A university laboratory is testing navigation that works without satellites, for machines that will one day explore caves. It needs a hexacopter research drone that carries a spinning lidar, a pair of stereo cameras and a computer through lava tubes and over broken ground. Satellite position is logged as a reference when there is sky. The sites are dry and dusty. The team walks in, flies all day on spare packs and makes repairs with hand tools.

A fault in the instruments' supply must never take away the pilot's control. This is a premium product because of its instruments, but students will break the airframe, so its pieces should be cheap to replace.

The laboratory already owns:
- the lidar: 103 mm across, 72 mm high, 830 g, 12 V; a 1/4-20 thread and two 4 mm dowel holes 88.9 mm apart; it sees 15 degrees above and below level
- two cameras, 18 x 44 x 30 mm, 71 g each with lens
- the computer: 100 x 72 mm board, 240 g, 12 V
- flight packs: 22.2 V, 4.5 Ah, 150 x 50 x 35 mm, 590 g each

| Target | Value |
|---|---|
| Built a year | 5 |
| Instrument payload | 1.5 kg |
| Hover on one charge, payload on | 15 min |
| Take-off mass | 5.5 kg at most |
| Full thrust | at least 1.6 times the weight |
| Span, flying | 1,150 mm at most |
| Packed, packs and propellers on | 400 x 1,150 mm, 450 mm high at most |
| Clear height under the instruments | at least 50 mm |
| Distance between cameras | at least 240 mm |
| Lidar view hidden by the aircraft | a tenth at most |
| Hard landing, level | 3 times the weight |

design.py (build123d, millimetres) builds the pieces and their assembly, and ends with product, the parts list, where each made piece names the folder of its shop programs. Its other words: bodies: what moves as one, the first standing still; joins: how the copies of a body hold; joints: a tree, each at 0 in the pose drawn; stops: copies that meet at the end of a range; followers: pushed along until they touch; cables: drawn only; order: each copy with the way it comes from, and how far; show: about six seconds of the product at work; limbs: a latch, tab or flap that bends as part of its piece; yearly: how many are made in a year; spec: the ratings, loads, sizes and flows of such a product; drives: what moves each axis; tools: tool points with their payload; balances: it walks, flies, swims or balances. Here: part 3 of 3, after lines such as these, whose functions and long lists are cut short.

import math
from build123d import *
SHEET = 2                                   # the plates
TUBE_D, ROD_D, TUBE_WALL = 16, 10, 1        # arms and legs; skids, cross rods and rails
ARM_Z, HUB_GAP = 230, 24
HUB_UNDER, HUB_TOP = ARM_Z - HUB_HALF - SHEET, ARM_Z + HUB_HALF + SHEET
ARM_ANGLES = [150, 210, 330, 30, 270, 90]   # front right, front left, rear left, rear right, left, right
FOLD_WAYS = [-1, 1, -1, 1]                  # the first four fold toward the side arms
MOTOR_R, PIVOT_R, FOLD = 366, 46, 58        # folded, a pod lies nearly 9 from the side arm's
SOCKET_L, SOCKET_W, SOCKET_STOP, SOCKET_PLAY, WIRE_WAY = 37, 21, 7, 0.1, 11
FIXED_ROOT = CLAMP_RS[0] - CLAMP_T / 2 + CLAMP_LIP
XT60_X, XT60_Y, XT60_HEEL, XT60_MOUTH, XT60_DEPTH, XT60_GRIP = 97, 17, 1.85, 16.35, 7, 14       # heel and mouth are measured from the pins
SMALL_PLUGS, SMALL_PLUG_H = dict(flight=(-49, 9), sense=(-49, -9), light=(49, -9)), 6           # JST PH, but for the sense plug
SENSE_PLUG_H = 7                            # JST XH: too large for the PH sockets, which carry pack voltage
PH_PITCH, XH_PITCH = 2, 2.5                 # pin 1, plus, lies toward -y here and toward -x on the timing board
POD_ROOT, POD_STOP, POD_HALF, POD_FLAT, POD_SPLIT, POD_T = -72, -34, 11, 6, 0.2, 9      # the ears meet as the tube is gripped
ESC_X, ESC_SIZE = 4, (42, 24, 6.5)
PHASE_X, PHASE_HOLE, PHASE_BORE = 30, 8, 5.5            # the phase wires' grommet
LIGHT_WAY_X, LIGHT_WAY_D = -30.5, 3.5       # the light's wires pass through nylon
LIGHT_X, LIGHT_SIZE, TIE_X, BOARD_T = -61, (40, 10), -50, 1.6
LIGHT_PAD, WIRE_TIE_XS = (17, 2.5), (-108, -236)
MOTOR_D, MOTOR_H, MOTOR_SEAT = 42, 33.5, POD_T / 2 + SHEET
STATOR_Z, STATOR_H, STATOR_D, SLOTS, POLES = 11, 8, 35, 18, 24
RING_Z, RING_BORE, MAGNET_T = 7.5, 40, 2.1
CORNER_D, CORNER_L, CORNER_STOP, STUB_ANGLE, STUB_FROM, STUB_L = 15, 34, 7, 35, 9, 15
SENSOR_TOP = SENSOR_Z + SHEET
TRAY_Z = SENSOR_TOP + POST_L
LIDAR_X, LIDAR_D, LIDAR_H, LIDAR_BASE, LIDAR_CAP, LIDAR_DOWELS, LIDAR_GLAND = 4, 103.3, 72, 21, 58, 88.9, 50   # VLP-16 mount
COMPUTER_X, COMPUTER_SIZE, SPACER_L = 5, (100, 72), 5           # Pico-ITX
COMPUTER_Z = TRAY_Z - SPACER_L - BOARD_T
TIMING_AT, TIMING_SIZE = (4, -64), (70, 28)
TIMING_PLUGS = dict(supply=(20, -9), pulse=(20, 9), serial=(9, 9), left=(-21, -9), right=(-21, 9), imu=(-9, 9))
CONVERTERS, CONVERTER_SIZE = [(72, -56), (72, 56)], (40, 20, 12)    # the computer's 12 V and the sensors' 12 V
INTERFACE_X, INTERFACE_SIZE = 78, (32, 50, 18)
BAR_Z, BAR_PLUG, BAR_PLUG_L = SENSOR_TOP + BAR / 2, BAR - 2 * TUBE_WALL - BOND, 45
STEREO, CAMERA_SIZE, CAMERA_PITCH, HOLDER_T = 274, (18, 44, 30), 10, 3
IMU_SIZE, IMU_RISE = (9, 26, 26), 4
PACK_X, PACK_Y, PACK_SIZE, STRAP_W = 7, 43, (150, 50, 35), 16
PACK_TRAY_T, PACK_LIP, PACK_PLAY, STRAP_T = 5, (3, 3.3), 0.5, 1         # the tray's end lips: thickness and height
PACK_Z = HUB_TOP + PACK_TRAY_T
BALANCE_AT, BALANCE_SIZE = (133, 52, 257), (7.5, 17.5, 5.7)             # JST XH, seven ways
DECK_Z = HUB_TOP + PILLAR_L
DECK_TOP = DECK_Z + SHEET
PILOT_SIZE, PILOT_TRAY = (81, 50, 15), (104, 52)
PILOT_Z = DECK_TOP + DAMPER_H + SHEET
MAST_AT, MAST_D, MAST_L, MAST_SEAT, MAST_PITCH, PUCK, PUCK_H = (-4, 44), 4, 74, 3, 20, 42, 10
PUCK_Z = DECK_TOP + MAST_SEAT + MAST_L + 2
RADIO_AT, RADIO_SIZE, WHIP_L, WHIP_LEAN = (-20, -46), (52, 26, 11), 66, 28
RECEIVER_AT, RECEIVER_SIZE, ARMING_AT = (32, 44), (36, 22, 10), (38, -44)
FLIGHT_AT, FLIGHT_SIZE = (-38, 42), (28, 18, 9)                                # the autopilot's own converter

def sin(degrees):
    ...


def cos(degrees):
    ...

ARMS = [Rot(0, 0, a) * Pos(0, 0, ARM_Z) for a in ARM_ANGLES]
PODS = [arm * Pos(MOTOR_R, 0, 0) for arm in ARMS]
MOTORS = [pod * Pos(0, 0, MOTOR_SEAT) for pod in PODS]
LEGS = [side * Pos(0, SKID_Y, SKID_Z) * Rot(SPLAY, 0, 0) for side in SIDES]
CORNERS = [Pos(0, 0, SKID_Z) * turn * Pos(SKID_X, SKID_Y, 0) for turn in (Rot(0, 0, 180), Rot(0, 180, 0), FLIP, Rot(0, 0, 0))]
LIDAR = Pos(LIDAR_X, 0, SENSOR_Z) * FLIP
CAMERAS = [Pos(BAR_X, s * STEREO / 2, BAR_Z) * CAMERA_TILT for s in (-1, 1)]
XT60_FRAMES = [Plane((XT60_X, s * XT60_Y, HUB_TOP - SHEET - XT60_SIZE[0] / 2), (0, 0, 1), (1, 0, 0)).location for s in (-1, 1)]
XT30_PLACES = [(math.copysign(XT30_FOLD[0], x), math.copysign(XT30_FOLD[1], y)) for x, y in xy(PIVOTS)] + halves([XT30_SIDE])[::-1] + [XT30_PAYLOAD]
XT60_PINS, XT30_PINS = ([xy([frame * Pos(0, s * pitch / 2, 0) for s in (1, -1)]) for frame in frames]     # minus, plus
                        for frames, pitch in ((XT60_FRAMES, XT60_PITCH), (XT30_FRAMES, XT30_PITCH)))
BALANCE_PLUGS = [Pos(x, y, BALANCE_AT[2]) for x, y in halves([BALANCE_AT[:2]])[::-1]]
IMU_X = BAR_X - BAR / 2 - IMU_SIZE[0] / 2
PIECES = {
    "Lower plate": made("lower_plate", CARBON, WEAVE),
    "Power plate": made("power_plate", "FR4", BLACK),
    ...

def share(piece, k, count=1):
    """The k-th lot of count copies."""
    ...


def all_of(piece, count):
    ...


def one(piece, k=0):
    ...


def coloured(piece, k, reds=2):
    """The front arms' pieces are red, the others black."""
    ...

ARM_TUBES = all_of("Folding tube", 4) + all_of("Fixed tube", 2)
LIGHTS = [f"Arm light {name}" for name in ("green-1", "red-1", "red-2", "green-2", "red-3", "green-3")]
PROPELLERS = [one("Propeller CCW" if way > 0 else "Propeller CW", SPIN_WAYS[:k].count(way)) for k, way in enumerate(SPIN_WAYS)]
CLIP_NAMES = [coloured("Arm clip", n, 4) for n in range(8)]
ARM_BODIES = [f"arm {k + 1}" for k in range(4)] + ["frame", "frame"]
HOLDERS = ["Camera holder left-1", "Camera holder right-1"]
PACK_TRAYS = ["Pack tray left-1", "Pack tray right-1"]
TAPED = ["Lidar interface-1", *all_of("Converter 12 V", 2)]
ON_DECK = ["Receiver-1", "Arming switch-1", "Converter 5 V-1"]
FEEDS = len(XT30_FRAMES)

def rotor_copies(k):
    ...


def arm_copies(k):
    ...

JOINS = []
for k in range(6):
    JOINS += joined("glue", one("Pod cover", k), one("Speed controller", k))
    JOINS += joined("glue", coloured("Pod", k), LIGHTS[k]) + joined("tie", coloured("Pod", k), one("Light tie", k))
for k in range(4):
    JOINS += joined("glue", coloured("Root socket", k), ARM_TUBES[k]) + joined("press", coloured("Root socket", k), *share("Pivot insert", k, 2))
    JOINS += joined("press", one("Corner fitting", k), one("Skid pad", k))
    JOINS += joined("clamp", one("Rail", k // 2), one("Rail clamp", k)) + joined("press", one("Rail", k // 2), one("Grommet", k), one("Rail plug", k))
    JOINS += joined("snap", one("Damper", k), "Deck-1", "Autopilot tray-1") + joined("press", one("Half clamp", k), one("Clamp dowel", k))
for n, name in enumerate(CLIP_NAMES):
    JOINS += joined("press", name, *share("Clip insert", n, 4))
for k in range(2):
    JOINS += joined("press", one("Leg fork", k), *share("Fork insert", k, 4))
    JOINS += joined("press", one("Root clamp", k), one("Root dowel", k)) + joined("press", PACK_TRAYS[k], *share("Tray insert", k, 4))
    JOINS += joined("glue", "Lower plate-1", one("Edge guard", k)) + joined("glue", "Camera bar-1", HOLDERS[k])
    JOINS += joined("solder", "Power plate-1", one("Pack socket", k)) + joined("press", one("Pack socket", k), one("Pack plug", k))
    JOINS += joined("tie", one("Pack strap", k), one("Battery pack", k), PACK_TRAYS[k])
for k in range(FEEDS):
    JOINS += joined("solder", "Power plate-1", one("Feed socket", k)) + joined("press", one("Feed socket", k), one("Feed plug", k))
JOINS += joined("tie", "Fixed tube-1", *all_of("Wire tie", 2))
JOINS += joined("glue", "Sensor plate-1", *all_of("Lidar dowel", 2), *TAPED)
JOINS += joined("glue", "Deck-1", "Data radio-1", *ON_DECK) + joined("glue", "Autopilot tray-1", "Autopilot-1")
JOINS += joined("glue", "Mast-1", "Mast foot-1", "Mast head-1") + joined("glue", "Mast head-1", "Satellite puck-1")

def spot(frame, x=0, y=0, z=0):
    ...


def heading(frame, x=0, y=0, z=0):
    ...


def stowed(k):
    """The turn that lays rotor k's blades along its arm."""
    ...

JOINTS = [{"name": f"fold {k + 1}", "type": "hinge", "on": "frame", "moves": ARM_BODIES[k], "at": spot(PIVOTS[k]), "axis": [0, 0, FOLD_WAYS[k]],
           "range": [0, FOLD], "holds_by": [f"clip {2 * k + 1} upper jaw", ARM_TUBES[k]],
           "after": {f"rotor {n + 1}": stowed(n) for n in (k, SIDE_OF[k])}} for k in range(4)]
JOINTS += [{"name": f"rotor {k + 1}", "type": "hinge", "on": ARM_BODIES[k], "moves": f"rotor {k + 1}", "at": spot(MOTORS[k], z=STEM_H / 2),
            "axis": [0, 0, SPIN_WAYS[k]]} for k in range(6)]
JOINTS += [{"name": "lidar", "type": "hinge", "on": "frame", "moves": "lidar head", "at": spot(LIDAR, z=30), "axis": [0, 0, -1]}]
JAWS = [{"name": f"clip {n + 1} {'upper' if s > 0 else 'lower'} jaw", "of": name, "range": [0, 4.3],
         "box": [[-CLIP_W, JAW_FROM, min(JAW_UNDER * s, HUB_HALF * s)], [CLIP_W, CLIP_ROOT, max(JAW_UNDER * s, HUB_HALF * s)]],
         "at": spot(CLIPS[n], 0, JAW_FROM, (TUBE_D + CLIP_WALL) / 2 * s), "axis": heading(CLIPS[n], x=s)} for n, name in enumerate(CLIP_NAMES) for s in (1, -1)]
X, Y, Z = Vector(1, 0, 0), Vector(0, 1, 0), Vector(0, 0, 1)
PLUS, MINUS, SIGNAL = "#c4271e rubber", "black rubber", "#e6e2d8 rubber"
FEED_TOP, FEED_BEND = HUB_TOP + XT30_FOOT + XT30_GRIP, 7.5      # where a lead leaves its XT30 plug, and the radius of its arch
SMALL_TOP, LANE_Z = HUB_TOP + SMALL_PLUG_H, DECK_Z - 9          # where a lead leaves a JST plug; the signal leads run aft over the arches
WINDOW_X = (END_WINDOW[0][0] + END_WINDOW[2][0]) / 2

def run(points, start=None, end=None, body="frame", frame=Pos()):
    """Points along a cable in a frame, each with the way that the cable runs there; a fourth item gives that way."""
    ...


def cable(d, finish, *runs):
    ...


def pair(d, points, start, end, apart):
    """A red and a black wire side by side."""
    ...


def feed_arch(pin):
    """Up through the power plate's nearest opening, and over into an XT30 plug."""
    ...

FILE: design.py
def arm_cables(k):
    """Power and signal from the hub to the speed controller, three phases on to the motor, and two wires to the light."""
    body, pod, out = ARM_BODIES[k], PODS[k], []
    inlet, outlet, mid = ESC_X - ESC_SIZE[0] / 2, ESC_X + ESC_SIZE[0] / 2, ESC_SIZE[2] / 2 - POD_T / 2
    sx, sy = math.copysign(1, cos(ARM_ANGLES[k])), math.copysign(1, sin(ARM_ANGLES[k]))
    root = (PIVOT_R + SOCKET_STOP if k < 4 else FIXED_ROOT) - MOTOR_R
    lane = sy * (11 if k in (2, 3) else 8 if k < 2 else 5)

    def along_tube(y, z, z_in):
        return run([(inlet, y, z_in), (POD_STOP - 2, y, z, -X), (POD_ROOT, y, z), (root, y, z)], -X, -X, body, pod)

    for finish, pin in zip((MINUS, PLUS), XT30_PINS[k]):
        s = math.copysign(1, abs(pin[1]) - abs(XT30_PLACES[k][1]))         # 1: the wire that ends farther from the centre line
        if k < 4:
            way, side = [(sx * (27 - s), sy * (13.5 + 2.3 * s), ARM_Z, (-sx, -0.5 * sy, 0.05))], s * FOLD_WAYS[k]
        else:
            way, side = [(-14 - s, sy * (9 + 2 * s), ARM_Z - 6, (-1, -0.45 * sy, -0.1)), (-44, pin[1] - 2 * sy, ARM_Z - 4, -X)], s * sy
        out.append(cable(2.4, finish, along_tube(2.6 * side, -0.5, mid), run(way + feed_arch(pin))))
    rise = [(sx * 24, sy * 20, ARM_Z + 3.5), (sx * 7, lane, HUB_TOP + 4, Z), (sx * 7, lane, LANE_Z - 13, Z)] if k < 4 else \
        [(0, sy * 16, ARM_Z + 4), (0, lane, HUB_TOP + 4, Z), (0, lane, LANE_Z - 13, Z)]
    sway = 2 * (k % 3)
    loop = [(20, lane, LANE_Z, X), (52, lane, LANE_Z, X), (65 + sway / 2, lane, DECK_TOP + 3, Z), (56, lane * 1.2, PILOT_Z + 9 + sway), (PILOT_SIZE[0] / 2, lane, PILOT_Z + 8)]
    out.append(cable(1.6, SIGNAL, along_tube(0, 2.4, mid + 2), run(rise + loop, end=-X)))
    coil, gap = MOTOR_SEAT + STATOR_Z - 2.8, MOTOR_SEAT + RING_Z / 2 + 0.7
    for y in (-1.7, 0, 1.7):
        out.append(cable(1.6, MINUS, run([(outlet, y, mid), (PHASE_X, y, MOTOR_SEAT - SHEET / 2, Z), (24.5, y, gap, -X), (19, y, gap + 0.3), (12, y, coil)],
                                         X, 0.6 * Z - X, body, pod)))
    for finish, s in ((PLUS, 1), (MINUS, -1)):
        pad, y, low = (LIGHT_X + LIGHT_PAD[0], s * LIGHT_PAD[1], -POD_HALF - BOARD_T - 0.5), 0.6 * s, -POD_HALF - BOARD_T - 1.5
        if k == 4:                          # the port light's wires are tied under the arm, and have a plug and a fuse of their own
            under, (px, py), (outer, inner) = -TUBE_D / 2 - 1.2, SMALL_PLUGS["light"], WIRE_TIE_XS
            tied = [(x + d, y, under, -X) for x in WIRE_TIE_XS for d in (5, -5)]
            out.append(cable(1, "#6a3d8f rubber", run(
                [pad, (-52, pad[1], low - 2.5), (-80, y, low - 2), *tied[:2], ((outer + inner) / 2, 3 + y, under - 4, -X), *tied[2:]], -X - Z * 0.4, None, body, pod), run(
                [(26 + y, -108 - y, HUB_UNDER - 2), (47 + y, -62, HUB_UNDER - 5, Y), (49 + y, -22, HUB_UNDER - 5, (0.3, 1, 0)), (WINDOW_X, py - y, HUB_UNDER + 1, Z),
                 (WINDOW_X, py - s, SMALL_TOP, Z), ((WINDOW_X + px) / 2, py - s, SMALL_TOP + 7, -X), (px, py - s, SMALL_TOP)], end=-Z)))
            continue
        out.append(cable(1, finish, run([pad, (LIGHT_WAY_X - 3.5, y, low, X), (LIGHT_WAY_X, y, low + 3.5, Z), (LIGHT_WAY_X, y, -5.7, Z), (LIGHT_WAY_X + 3.2, y, -2.5, X),
                                         (inlet, y, mid - 1.5)], X, X, body, pod)))
    return out


def pack_cables():
    """12 AWG leads loop from each pack's tail down to its plug; the balance lead hangs free, for the charger."""
    tail, out = PACK_X + PACK_SIZE[0] / 2, []
    for side, frame, pins, balance in zip((-1, 1), XT60_FRAMES, XT60_PINS, BALANCE_PLUGS):
        back, _, z = spot(frame, z=XT60_MOUTH + XT60_GRIP)
        for finish, s, (_, pin) in zip((MINUS, PLUS), (-1, 1), pins):
            y = side * PACK_Y + 4 * s
            out.append(cable(4, finish, run([(tail, y, PACK_Z + 26), (126, y - side * 3, PACK_Z + 34, (1, -0.15 * side, 0)),
                                             (158, y - side * 15, PACK_Z + 12, (0, -0.3 * side, -1)), (back + 8, pin, z, -X), (back, pin, z)], X, -X)))
        x, y, z = spot(balance, x=-BALANCE_SIZE[0] / 2)
        out.append(cable(3, PLUS, run([(tail, y + 5 * side, PACK_Z + 16), (x, y, z)], X, X)))
    return out


def payload_cables():
    top, reach, board = SENSOR_TOP + CONVERTER_SIZE[2], CONVERTER_SIZE[0] / 2 - 4, SENSOR_TOP + SPACER_L + BOARD_T
    inlets, outlets = [(x + reach, y, top) for x, y in CONVERTERS], [(x - reach, y, top) for x, y in CONVERTERS]
    plug = {name: (TIMING_AT[0] + x, TIMING_AT[1] + y, board) for name, (x, y) in TIMING_PLUGS.items()}
    front, rear, ports = COMPUTER_X - COMPUTER_SIZE[0] / 2, COMPUTER_X + COMPUTER_SIZE[0] / 2, COMPUTER_Z - 6
    box, pilot = SENSOR_TOP + INTERFACE_SIZE[2], (-PILOT_SIZE[0] / 2, 0, PILOT_Z + 7)

    def arch(a, b, high):
        return [a, ((a[0] + b[0]) / 2, (a[1] + b[1]) / 2, high, (b[0] - a[0], b[1] - a[1], 0)), b]

    out = []
    for finish, s, pin in zip((MINUS, PLUS), (1, -1), XT30_PINS[-1]):
        y = inlets[0][1] + 3 * s
        out.append(cable(2, finish, run([(inlets[0][0], y, top), (inlets[0][0], y, top + 14), (74, 3 * s - 10, TRAY_Z - 4), (WINDOW_X, pin[1] - 2, HUB_UNDER - 2, Z),
                                         *feed_arch(pin)], Z)))
    out += pair(1.6, [inlets[0], (inlets[0][0], -30, top + 24, Y), (inlets[1][0], 30, top + 24, Y), inlets[1]], Z, -Z, 3 * X)
    out += pair(1.6, [outlets[0], (66, -50, ports - 10), (72, -32, ports, Y), (62, -21, ports, -X), (rear, -21, ports)], Z, -X, 2.5 * Y)
    out += pair(1.6, arch(outlets[1], (INTERFACE_X - 8, 17, box), top + 22), Z, -Z, -3 * X)
    out += pair(1.2, [outlets[1], (44, 54, top + 12, (-1, -0.6, 0)), (38, 30, top + 11, -Y), (35, -40, top + 11), (29, -64, top + 11), plug["supply"]], Z, -Z, -XH_PITCH * X)
    out.append(cable(2, SIGNAL, run([(front, -4, ports), (-52, -4, ports, -X), (-WINDOW_X, 0, TRAY_Z + 10, Z), (-WINDOW_X, 0, FEED_TOP, Z), (-76, 0, DECK_Z + 2, Z),
                                     (-60, 0, PILOT_Z + 12, X), pilot], -X, X)))
    out.append(cable(2, SIGNAL, run([plug["serial"], (-4, -52, top + 10, -X), (-34, -30, top + 9), (-56, -8, top + 18), (-55, 0, ports - 2), (front, 2, ports)], Z, X)))
    out.append(cable(2, "#5fae6a rubber", run([plug["pulse"], (31, -36, top + 18), (54, -21, top + 20), (INTERFACE_X - 8, -17, box)], Z, -Z)))
    out.append(cable(2, "#5fae6a rubber", run([plug["imu"], (-22, -44, top + 12), (-52, -22, top + 22), (IMU_X + 10, -4, top + 26), (IMU_X, 0, BAR_Z + IMU_RISE + IMU_SIZE[2] / 2)], Z, -Z)))
    for s, name, camera in ((-1, "left", CAMERAS[0]), (1, "right", CAMERAS[1])):
        out.append(cable(3.5, MINUS, run([(CAMERA_SIZE[0] / 2, -5 * s, 0), (20, -5 * s, 0)], X, X, frame=camera), run(
            [(-32, s * 112, BAR_Z + 12, -s * Y), (-48, s * 76, BAR_Z + 22), (-72, s * 36, ports - 4, -s * Y), (-56, s * 16, ports, X), (front, s * 16, ports)], end=X)))
        way = [(-26, -96, top + 12)] if s < 0 else [(-24, 96, top + 6), (-31, 50, top + 9), (-42, 10, top + 2), (-32, -36, top + 4)]
        out.append(cable(1.6, "#5fae6a rubber", run([(CAMERA_SIZE[0] / 2, 5 * s, 0), (18, 5 * s, 0)], X, X, frame=camera), run(
            [(-28, s * 128, BAR_Z + 10), *way, plug[name]], end=-Z)))
    out.append(cable(4.5, "#dca428 rubber", run([(INTERFACE_X + 16, -14, box - 8), (112, -2, box - 14), (114, 28, box - 14), (104, 44, top + 10, Z),
                                                  (88, 28, ports, (-1, -0.7, 0.1)), (66, 16, ports, -X), (rear, 16, ports)], X, -X)))
    gland = LIDAR * Rot(0, 0, -LIDAR_GLAND) * Pos(LIDAR_D / 2 + 10, 0, 10)
    out.append(cable(5, MINUS, run([(0, 0, 0)], X, frame=gland), run(
        [(72, 66, 108), (106, 52, 92), (138, 26, 100), (142, 10, 126, Z), (118, 8, box - 7, -X), (INTERFACE_X + 16, 8, box - 8)], end=-X)))
    return out


def deck_cables():
    top = PILOT_Z + PILOT_SIZE[2] - 2
    (sx, sy), (fx, fy), (cx, cy), (length, _, high) = SMALL_PLUGS["sense"], SMALL_PLUGS["flight"], FLIGHT_AT, FLIGHT_SIZE
    sense = [(sx, sy, HUB_TOP + SENSE_PLUG_H), (sx - 2, sy, LANE_Z - 8), (-68, -15, DECK_TOP + 3, Z), (-57, -15, PILOT_Z + 9, X), (-PILOT_SIZE[0] / 2, -15, PILOT_Z + 7)]
    flight = [(fx, fy, SMALL_TOP), (fx - 2, fy, LANE_Z - 8), (-64, 13, DECK_Z - 3), (-70, 30, DECK_TOP + 3, Y),
              (-60, cy, DECK_TOP + high / 2, X), (cx - length / 2, cy, DECK_TOP + high / 2)]
    return [cable(1.6, SIGNAL, run(sense, Z, X)), *pair(1.2, flight, Z, X, Vector(0, -PH_PITCH, 1.4)),
            *pair(1.2, [(cx + length / 2 - 4, cy, DECK_TOP + high), (-25, 28, top + 10, (0.2, -1, 0)), (-21, 11, top)], Z, -Z, 2 * X),
            cable(2, "#7a3a34 rubber", run([(MAST_AT[0] + 2, MAST_AT[1] - 17, PUCK_Z), (2, 22, PUCK_Z - 30), (7, 11, top + 10, -Z), (7, 11, top)], -Z, -Z)),
            cable(1.6, SIGNAL, run([(RADIO_AT[0] + RADIO_SIZE[0] / 2, RADIO_AT[1], DECK_TOP + 6), (20, -44, DECK_TOP + 20, Z), (14, -26, top + 17), (7, -11, top)], X, -Z)),
            cable(1.6, SIGNAL, run([(*RECEIVER_AT, DECK_TOP + RECEIVER_SIZE[2]), (27, 28, top + 14, (-0.3, -1, 0)), (21, 11, top)], Z, -Z)),
            cable(1.6, PLUS, run([(ARMING_AT[0] + 6, ARMING_AT[1], DECK_TOP + 4), (58, -40, DECK_TOP + 15, Z), (40, -24, top + 12), (21, -11, top)], X, -Z))]


# ---------------------------------------------------------------- order of assembly
def put(names, way=None, travel=30, **more):
    step = {"put": [names] if isinstance(names, str) else list(names), **more}
    return step | {"from": [round(v, 4) for v in way], "travel": travel} if way is not None else step


def group(name, *steps):
    return {"group": name, "steps": list(steps)}


def arm_steps(k):
    out = Vector(heading(ARMS[k], x=1))
    inserts = share("Pivot insert", k, 2)
    socket = [group(f"socket {k}", put(coloured("Root socket", k)), put(inserts[0], -Z, 8), put(inserts[1], Z, 8))] if k < 4 else []
    return [
        group(f"motor {k}", put([one("Motor base", k), one("Winding", k), one("Motor bell", k)]),
              put(one("Motor plate", k), -Z, 10), put(share("Motor screw", k, 4), -Z, 12), put(one("Phase grommet", k), Z, 10)),
        *socket,
        group(f"arm {k}", put(ARM_TUBES[k]), *[put(f"@socket {k}", -out) for _ in socket],
              put(coloured("Pod", k), -Z), put(coloured("Pod cap", k), Z), put(share("Pod screw", k, 4), Z), put(share("Pod nut", k, 4), -Z, 15),
              put(one("Pod cover", k), -Z), put(one("Speed controller", k), Z), put(f"@motor {k}", Z),
              put(share("Plate bolt", k, 4), Z, 40), put(share("Plate nut", k, 4), -Z, 15), put(LIGHTS[k], -Z, 10), put(one("Light tie", k), in_place="tied"))]


def leg_steps(k):
    along, out = Vector(heading(LEGS[k], z=1)), Vector(heading(LEGS[k], y=1))
    aft = Vector(heading(LEGS[k], x=1))
    return [group(f"leg {k}", put(one("Tee", k)), put(one("Skid", k), X, 180), put(one("Leg tube", k), along), put(one("Leg knuckle", k), along),
                  put(share("Leg bolt", k, 2) + share("Skid bolt", k, 2), out, 35), put(share("Leg nut", k, 2) + share("Skid nut", k, 2), -out, 12)),
            put(f"@leg {k}", -along, 60), put(share("Hinge bolt", k, 2), aft, 40), put(share("Hinge nut", k, 2), -aft, 12)]


def cross_steps(k, way):
    """Each corner is bolted to its cross rod first, then to its skid."""
    bolts, nuts = share("Corner bolt", k, 4), share("Corner nut", k, 4)
    return [group(f"cross {k}", put(one("Cross rod", k)), put(one("Corner fitting", 2 * k), -Y), put(one("Corner fitting", 2 * k + 1), Y),
                  put(bolts[::2], way, 35), put(nuts[::2], -way, 12)),
            put(f"@cross {k}", way), put(bolts[1], -Y, 35), put(nuts[1], Y, 12), put(bolts[3], Y, 35), put(nuts[3], -Y, 12)]


def camera_steps(k):
    back = Vector(heading(CAMERAS[k], x=1))
    return group(f"camera {k}", put(HOLDERS[k]), put(one("Camera", k), -back), put(one("Lens", k), -back, 12), put(share("Camera screw", k, 4), back, 12))


def side_arm_steps(k):
    """The dowels locate the lower halves on the plate; the root cap is screwed down before the arm is let go."""
    return [group(f"root {k}", put(one("Root clamp", k)), put(one("Root dowel", k), -Z, 8)),
            *[group(f"clamp {n}", put(one("Half clamp", n)), put(one("Clamp dowel", n), Z if n % 2 else -Z, 8)) for n in (2 * k, 2 * k + 1)],
            put(f"@root {k}", Z), put(f"@clamp {2 * k}", Z), put(f"@arm {4 + k}", Z, 40),
            put(one("Root cap", k), Z), put(share("Root screw", k, 2), -Z, 25), put(f"@clamp {2 * k + 1}", Z)]


CLIP_SCREW_NAMES = all_of("Clip screw", 32)
ORDER = [
    put("Lower plate-1"), put(all_of("Edge guard", 2), Z, 10),
    put(all_of("Rail hanger", 4), -Z), put(all_of("Hanger screw", 8), Z, 12), put(all_of("Grommet", 4), X, 12),
    *[step for k in range(2) for step in (group(f"fork {k}", put(one("Leg fork", k)), put(share("Fork insert", k, 4), Z, 8)), put(f"@fork {k}", -Z))],
    put(all_of("Fork screw", 4), Z, 12),
    *[step for n, name in enumerate(CLIP_NAMES) for step in (
        group(f"clip {n}", put(name), put(share("Clip insert", n, 4)[::2], -Z, 8), put(share("Clip insert", n, 4)[1::2], Z, 8)), put(f"@clip {n}", Z))],
    put(CLIP_SCREW_NAMES[::2], -Z, 12),
    *[step for k in range(6) for step in arm_steps(k)],
    *[put(f"@arm {k}", path=[[round(14 * v, 2) for v in heading(ARMS[k], y=FOLD_WAYS[k])], [0, 0, 40]]) for k in range(4)],
    put(all_of("Pivot screw", 8)[::2], -Z, 12),
    *side_arm_steps(0), *side_arm_steps(1),
    *[group(f"pack tray {k}", put(name), put(share("Tray insert", k, 4), -Z, 8)) for k, name in enumerate(PACK_TRAYS)],
    group("top", put("Power plate-1"), put(all_of("Pack socket", 2), -Z, 10), put(all_of("Feed socket", FEEDS), Z, 10),
          put("@pack tray 0", Z), put("@pack tray 1", Z), put(all_of("Tray screw", 8), -Z, 12), put(all_of("Deck pillar", 6), Z, 10), put(share("Pillar screw", 0, 6), -Z, 12)),
    put("@top", Z),
    put(CLIP_SCREW_NAMES[1::2] + all_of("Pivot screw", 8)[1::2] + all_of("Root cap screw", 4), Z, 12), put(all_of("Clamp screw", 4), Z, 40),
    put(all_of("Feed plug", FEEDS), Z, 12), put(all_of("Pack strap", 2), in_place="threaded"),
    group("tray", put("Payload tray-1"), put(all_of("Rail clamp", 4), Z), put(all_of("Rail bolt", 4), -Z), put(all_of("Rail nut", 4), Z, 12),
          put(share("Board screw", 0, 4), Z, 15), put(share("Board spacer", 0, 4), -Z, 15), put(["Computer-1", "Cooler-1"], -Z), put(share("Board nut", 0, 4), -Z),
          put(all_of("Post", 4), -Z), put(share("Post screw", 0, 4), Z, 12)),
    put("@tray", -Z, 60), put(all_of("Rail", 2), X, 200), put(all_of("Rail plug", 4)[::2], -X, 10), put(all_of("Rail plug", 4)[1::2], X, 10),
    camera_steps(0), camera_steps(1),
    group("sensors", put("Sensor plate-1"), put(all_of("Lidar dowel", 2), -Z, 12),
          put(share("Board spacer", 1, 4), Z, 10), put("Timing board-1", Z), put(share("Board screw", 1, 4), Z, 15), put(share("Board nut", 1, 4), -Z, 12),
          put("Camera bar-1", Z), put("Bar core-1", Y, 170), put("@camera 0", -Y, 50), put("@camera 1", Y, 50),
          put(all_of("Bar bolt", 2) + all_of("Holder bolt", 2), Z), put(all_of("Bar nut", 4), -Z, 12),
          put("Inertial unit-1", -X), put(all_of("Inertial unit bolt", 2), -X, 35), put(all_of("Inertial unit nut", 2), X, 12), put(TAPED, Z),
          put(["Lidar base-1", "Lidar window-1", "Lidar cap-1", "Lidar head-1"], -Z), put("Lidar washer-1", Z, 10), put("Lidar screw-1", Z, 15)),
    put("@sensors", -Z, 60), put(share("Post screw", 1, 4), -Z, 12),
    *leg_steps(0), *leg_steps(1),
    *cross_steps(0, -X), *cross_steps(1, X),
    *[put(one("Skid pad", k), heading(CORNERS[k] * Rot(0, 0, STUB_ANGLE), x=1), 20) for k in range(4)],

    group("deck", put("Deck-1"), put("Mast foot-1", Z), put(all_of("Mast screw", 2), -Z, 12), put(all_of("Mast nut", 2), Z, 12), put(all_of("Damper", 4), Z, 12)),
    put("@deck", Z), put(share("Pillar screw", 1, 6), Z, 12), put("Autopilot tray-1", Z, 12), put("Autopilot-1", Z),
    put(["Data radio-1", "Whip antenna-1"], Z), put(ON_DECK, Z),
    put("Mast-1", Z), put("Mast head-1", Z), put("Satellite puck-1", Z),
    *[put([one("Battery pack", k), one("Balance plug", k)], path=[[0, 0, PACK_LIP[1] + 0.1], [170, 0, 0]]) for k in range(2)],
    put(all_of("Pack plug", 2), X, 15), put(all_of("Wire tie", 2), in_place="tied"),
    put(PROPELLERS, Z), put(all_of("Propeller cap", 6), Z, 10), put(all_of("Propeller screw", 12), Z, 20),
]

ROTOR_NAMES = [f"rotor {k + 1}" for k in range(6)]
product = {
    "name": "Hexacopter research drone with lidar and stereo cameras",
    "yearly": 5,
    "pieces": PIECES,
    "bodies": {"frame": ["Lower plate-1"], **{ARM_BODIES[k]: arm_copies(k) for k in range(4)},
               **{name: rotor_copies(k) for k, name in enumerate(ROTOR_NAMES)}, "lidar head": ["Lidar head-1"]},
    "joins": JOINS,
    "joints": JOINTS,
    "stops": [{"joint": f"fold {k + 1}", "at": at, "between": [ARM_TUBES[k], CLIP_NAMES[2 * k + n]]} for k in range(4) for n, at in enumerate((0, FOLD))],
    "limbs": JAWS,
    "followers": [{"joint": jaw["name"], "between": [jaw["name"], ARM_TUBES[n // 4]], "toward": -1} for n, jaw in enumerate(JAWS)],
    # 380 rpm/V is 0.025 N m an ampere: 0.41 N m at 16.3 A, and 8,400 rpm unloaded at 22.2 V.
    "drives": [*({"joint": name, "by": [one("Motor base", k), one("Motor bell", k)], "rated": 0.25, "peak": 0.41, "speed": 50400} for k, name in enumerate(ROTOR_NAMES)),
               {"joint": "lidar", "by": ["Lidar base-1", "Lidar head-1"], "rated": 0.02, "peak": 0.04, "speed": 7200}],
    # The lidar's torques are estimates. The rails are rated 1.5 kg, which the sensors and computer as drawn take up.
    "tools": [{"on": "Payload tray-1", "at": [LIDAR_X, 0, TRAY_Z], "payload_kg": 1.5}],
    "balances": True,
    # Rails:
    #   22.2 V, 30 A in hover with the wiring's weight and 100 A peak: two packs in parallel, always flown together, each through 12 AWG leads, an XT60 plug
    #     (60 A, the isolator) and a 60 A fuse on the power plate. The fuses guard the packs and plugs against fire; they give no redundancy.
    #   5 V 3 A for flight: a converter on the deck, with its own plug and 2 A fuse on the power plate. It feeds nothing of the payload.
    #   12 V 4 A twice for the payload: two converters on the sensor plate, 5.1 A at most, on an 18 AWG pair with an XT30 plug and a 6.3 A fuse.
    # Loads:
    #   Each motor, 16 A peak: three phases from its 30 A controller; that has a 16 AWG pair with an XT30 plug on the power plate, and a signal
    #     lead from the autopilot. The arms have no fuses, as is usual: one that opened in error would stop a motor.
    #   Each arm light, 11 mA: a pair from its controller's input; the port one from a plug and 0.25 A fuse on the power plate. The motors have no brake or encoder.
    #   Computer and its fan: a 12 V pair from a converter of its own. Cameras: USB from the computer, a trigger lead from the timing board.
    #   Lidar: its own cable to the interface box, which has 12 V, Ethernet to the computer and the second pulse from the timing board.
    #   Timing board: 12 V pair, serial lead to the computer, supply and data lead to the inertial unit.
    #     Its JST plugs: 12 V two-way XH, lidar pulse two-way ZH, each camera two-way PH, serial three-way PH, inertial unit four-way PH
    #   Autopilot: 5 V pair, serial lead to the computer, and a lead each to the satellite puck, data radio, receiver and arming switch.
    # Stop: the arming switch, or the pilot's motor cut through the receiver, takes the signal from all six controllers.
    #   A divider on the power plate gives the autopilot the pack voltage, and it lands at 21 V; the packs are balanced on the charger.
#     The plate's JST plugs: voltage sense two-way XH, flight converter and port light two-way PH
    "cables": [*(c for k in range(6) for c in arm_cables(k)), *pack_cables(), *payload_cables(), *deck_cables()],
    "order": ORDER,
    "show": [{"move": {name: stowed(k) for k, name in enumerate(ROTOR_NAMES)}, "seconds": 0.4},
             {"move": {f"fold {k + 1}": FOLD for k in range(4)}, "seconds": 1},
             {"move": {f"fold {k + 1}": 0 for k in range(4)}, "seconds": 1},
             {"light": True, "seconds": 0.3},
             {"move": {**{name: 2880 for name in ROTOR_NAMES}, "lidar": 1080}, "seconds": 3.5, "steady": True}],
    "spec": {"grams": 4900, "volts": 22.2, "watts": 630, "run_hours": 0.25,
             "loads": [{"on": one("Motor plate", k), "newtons": 15, "way": [0, 0, 1], "at": spot(MOTORS[k])} for k in (1, 4)]},
}
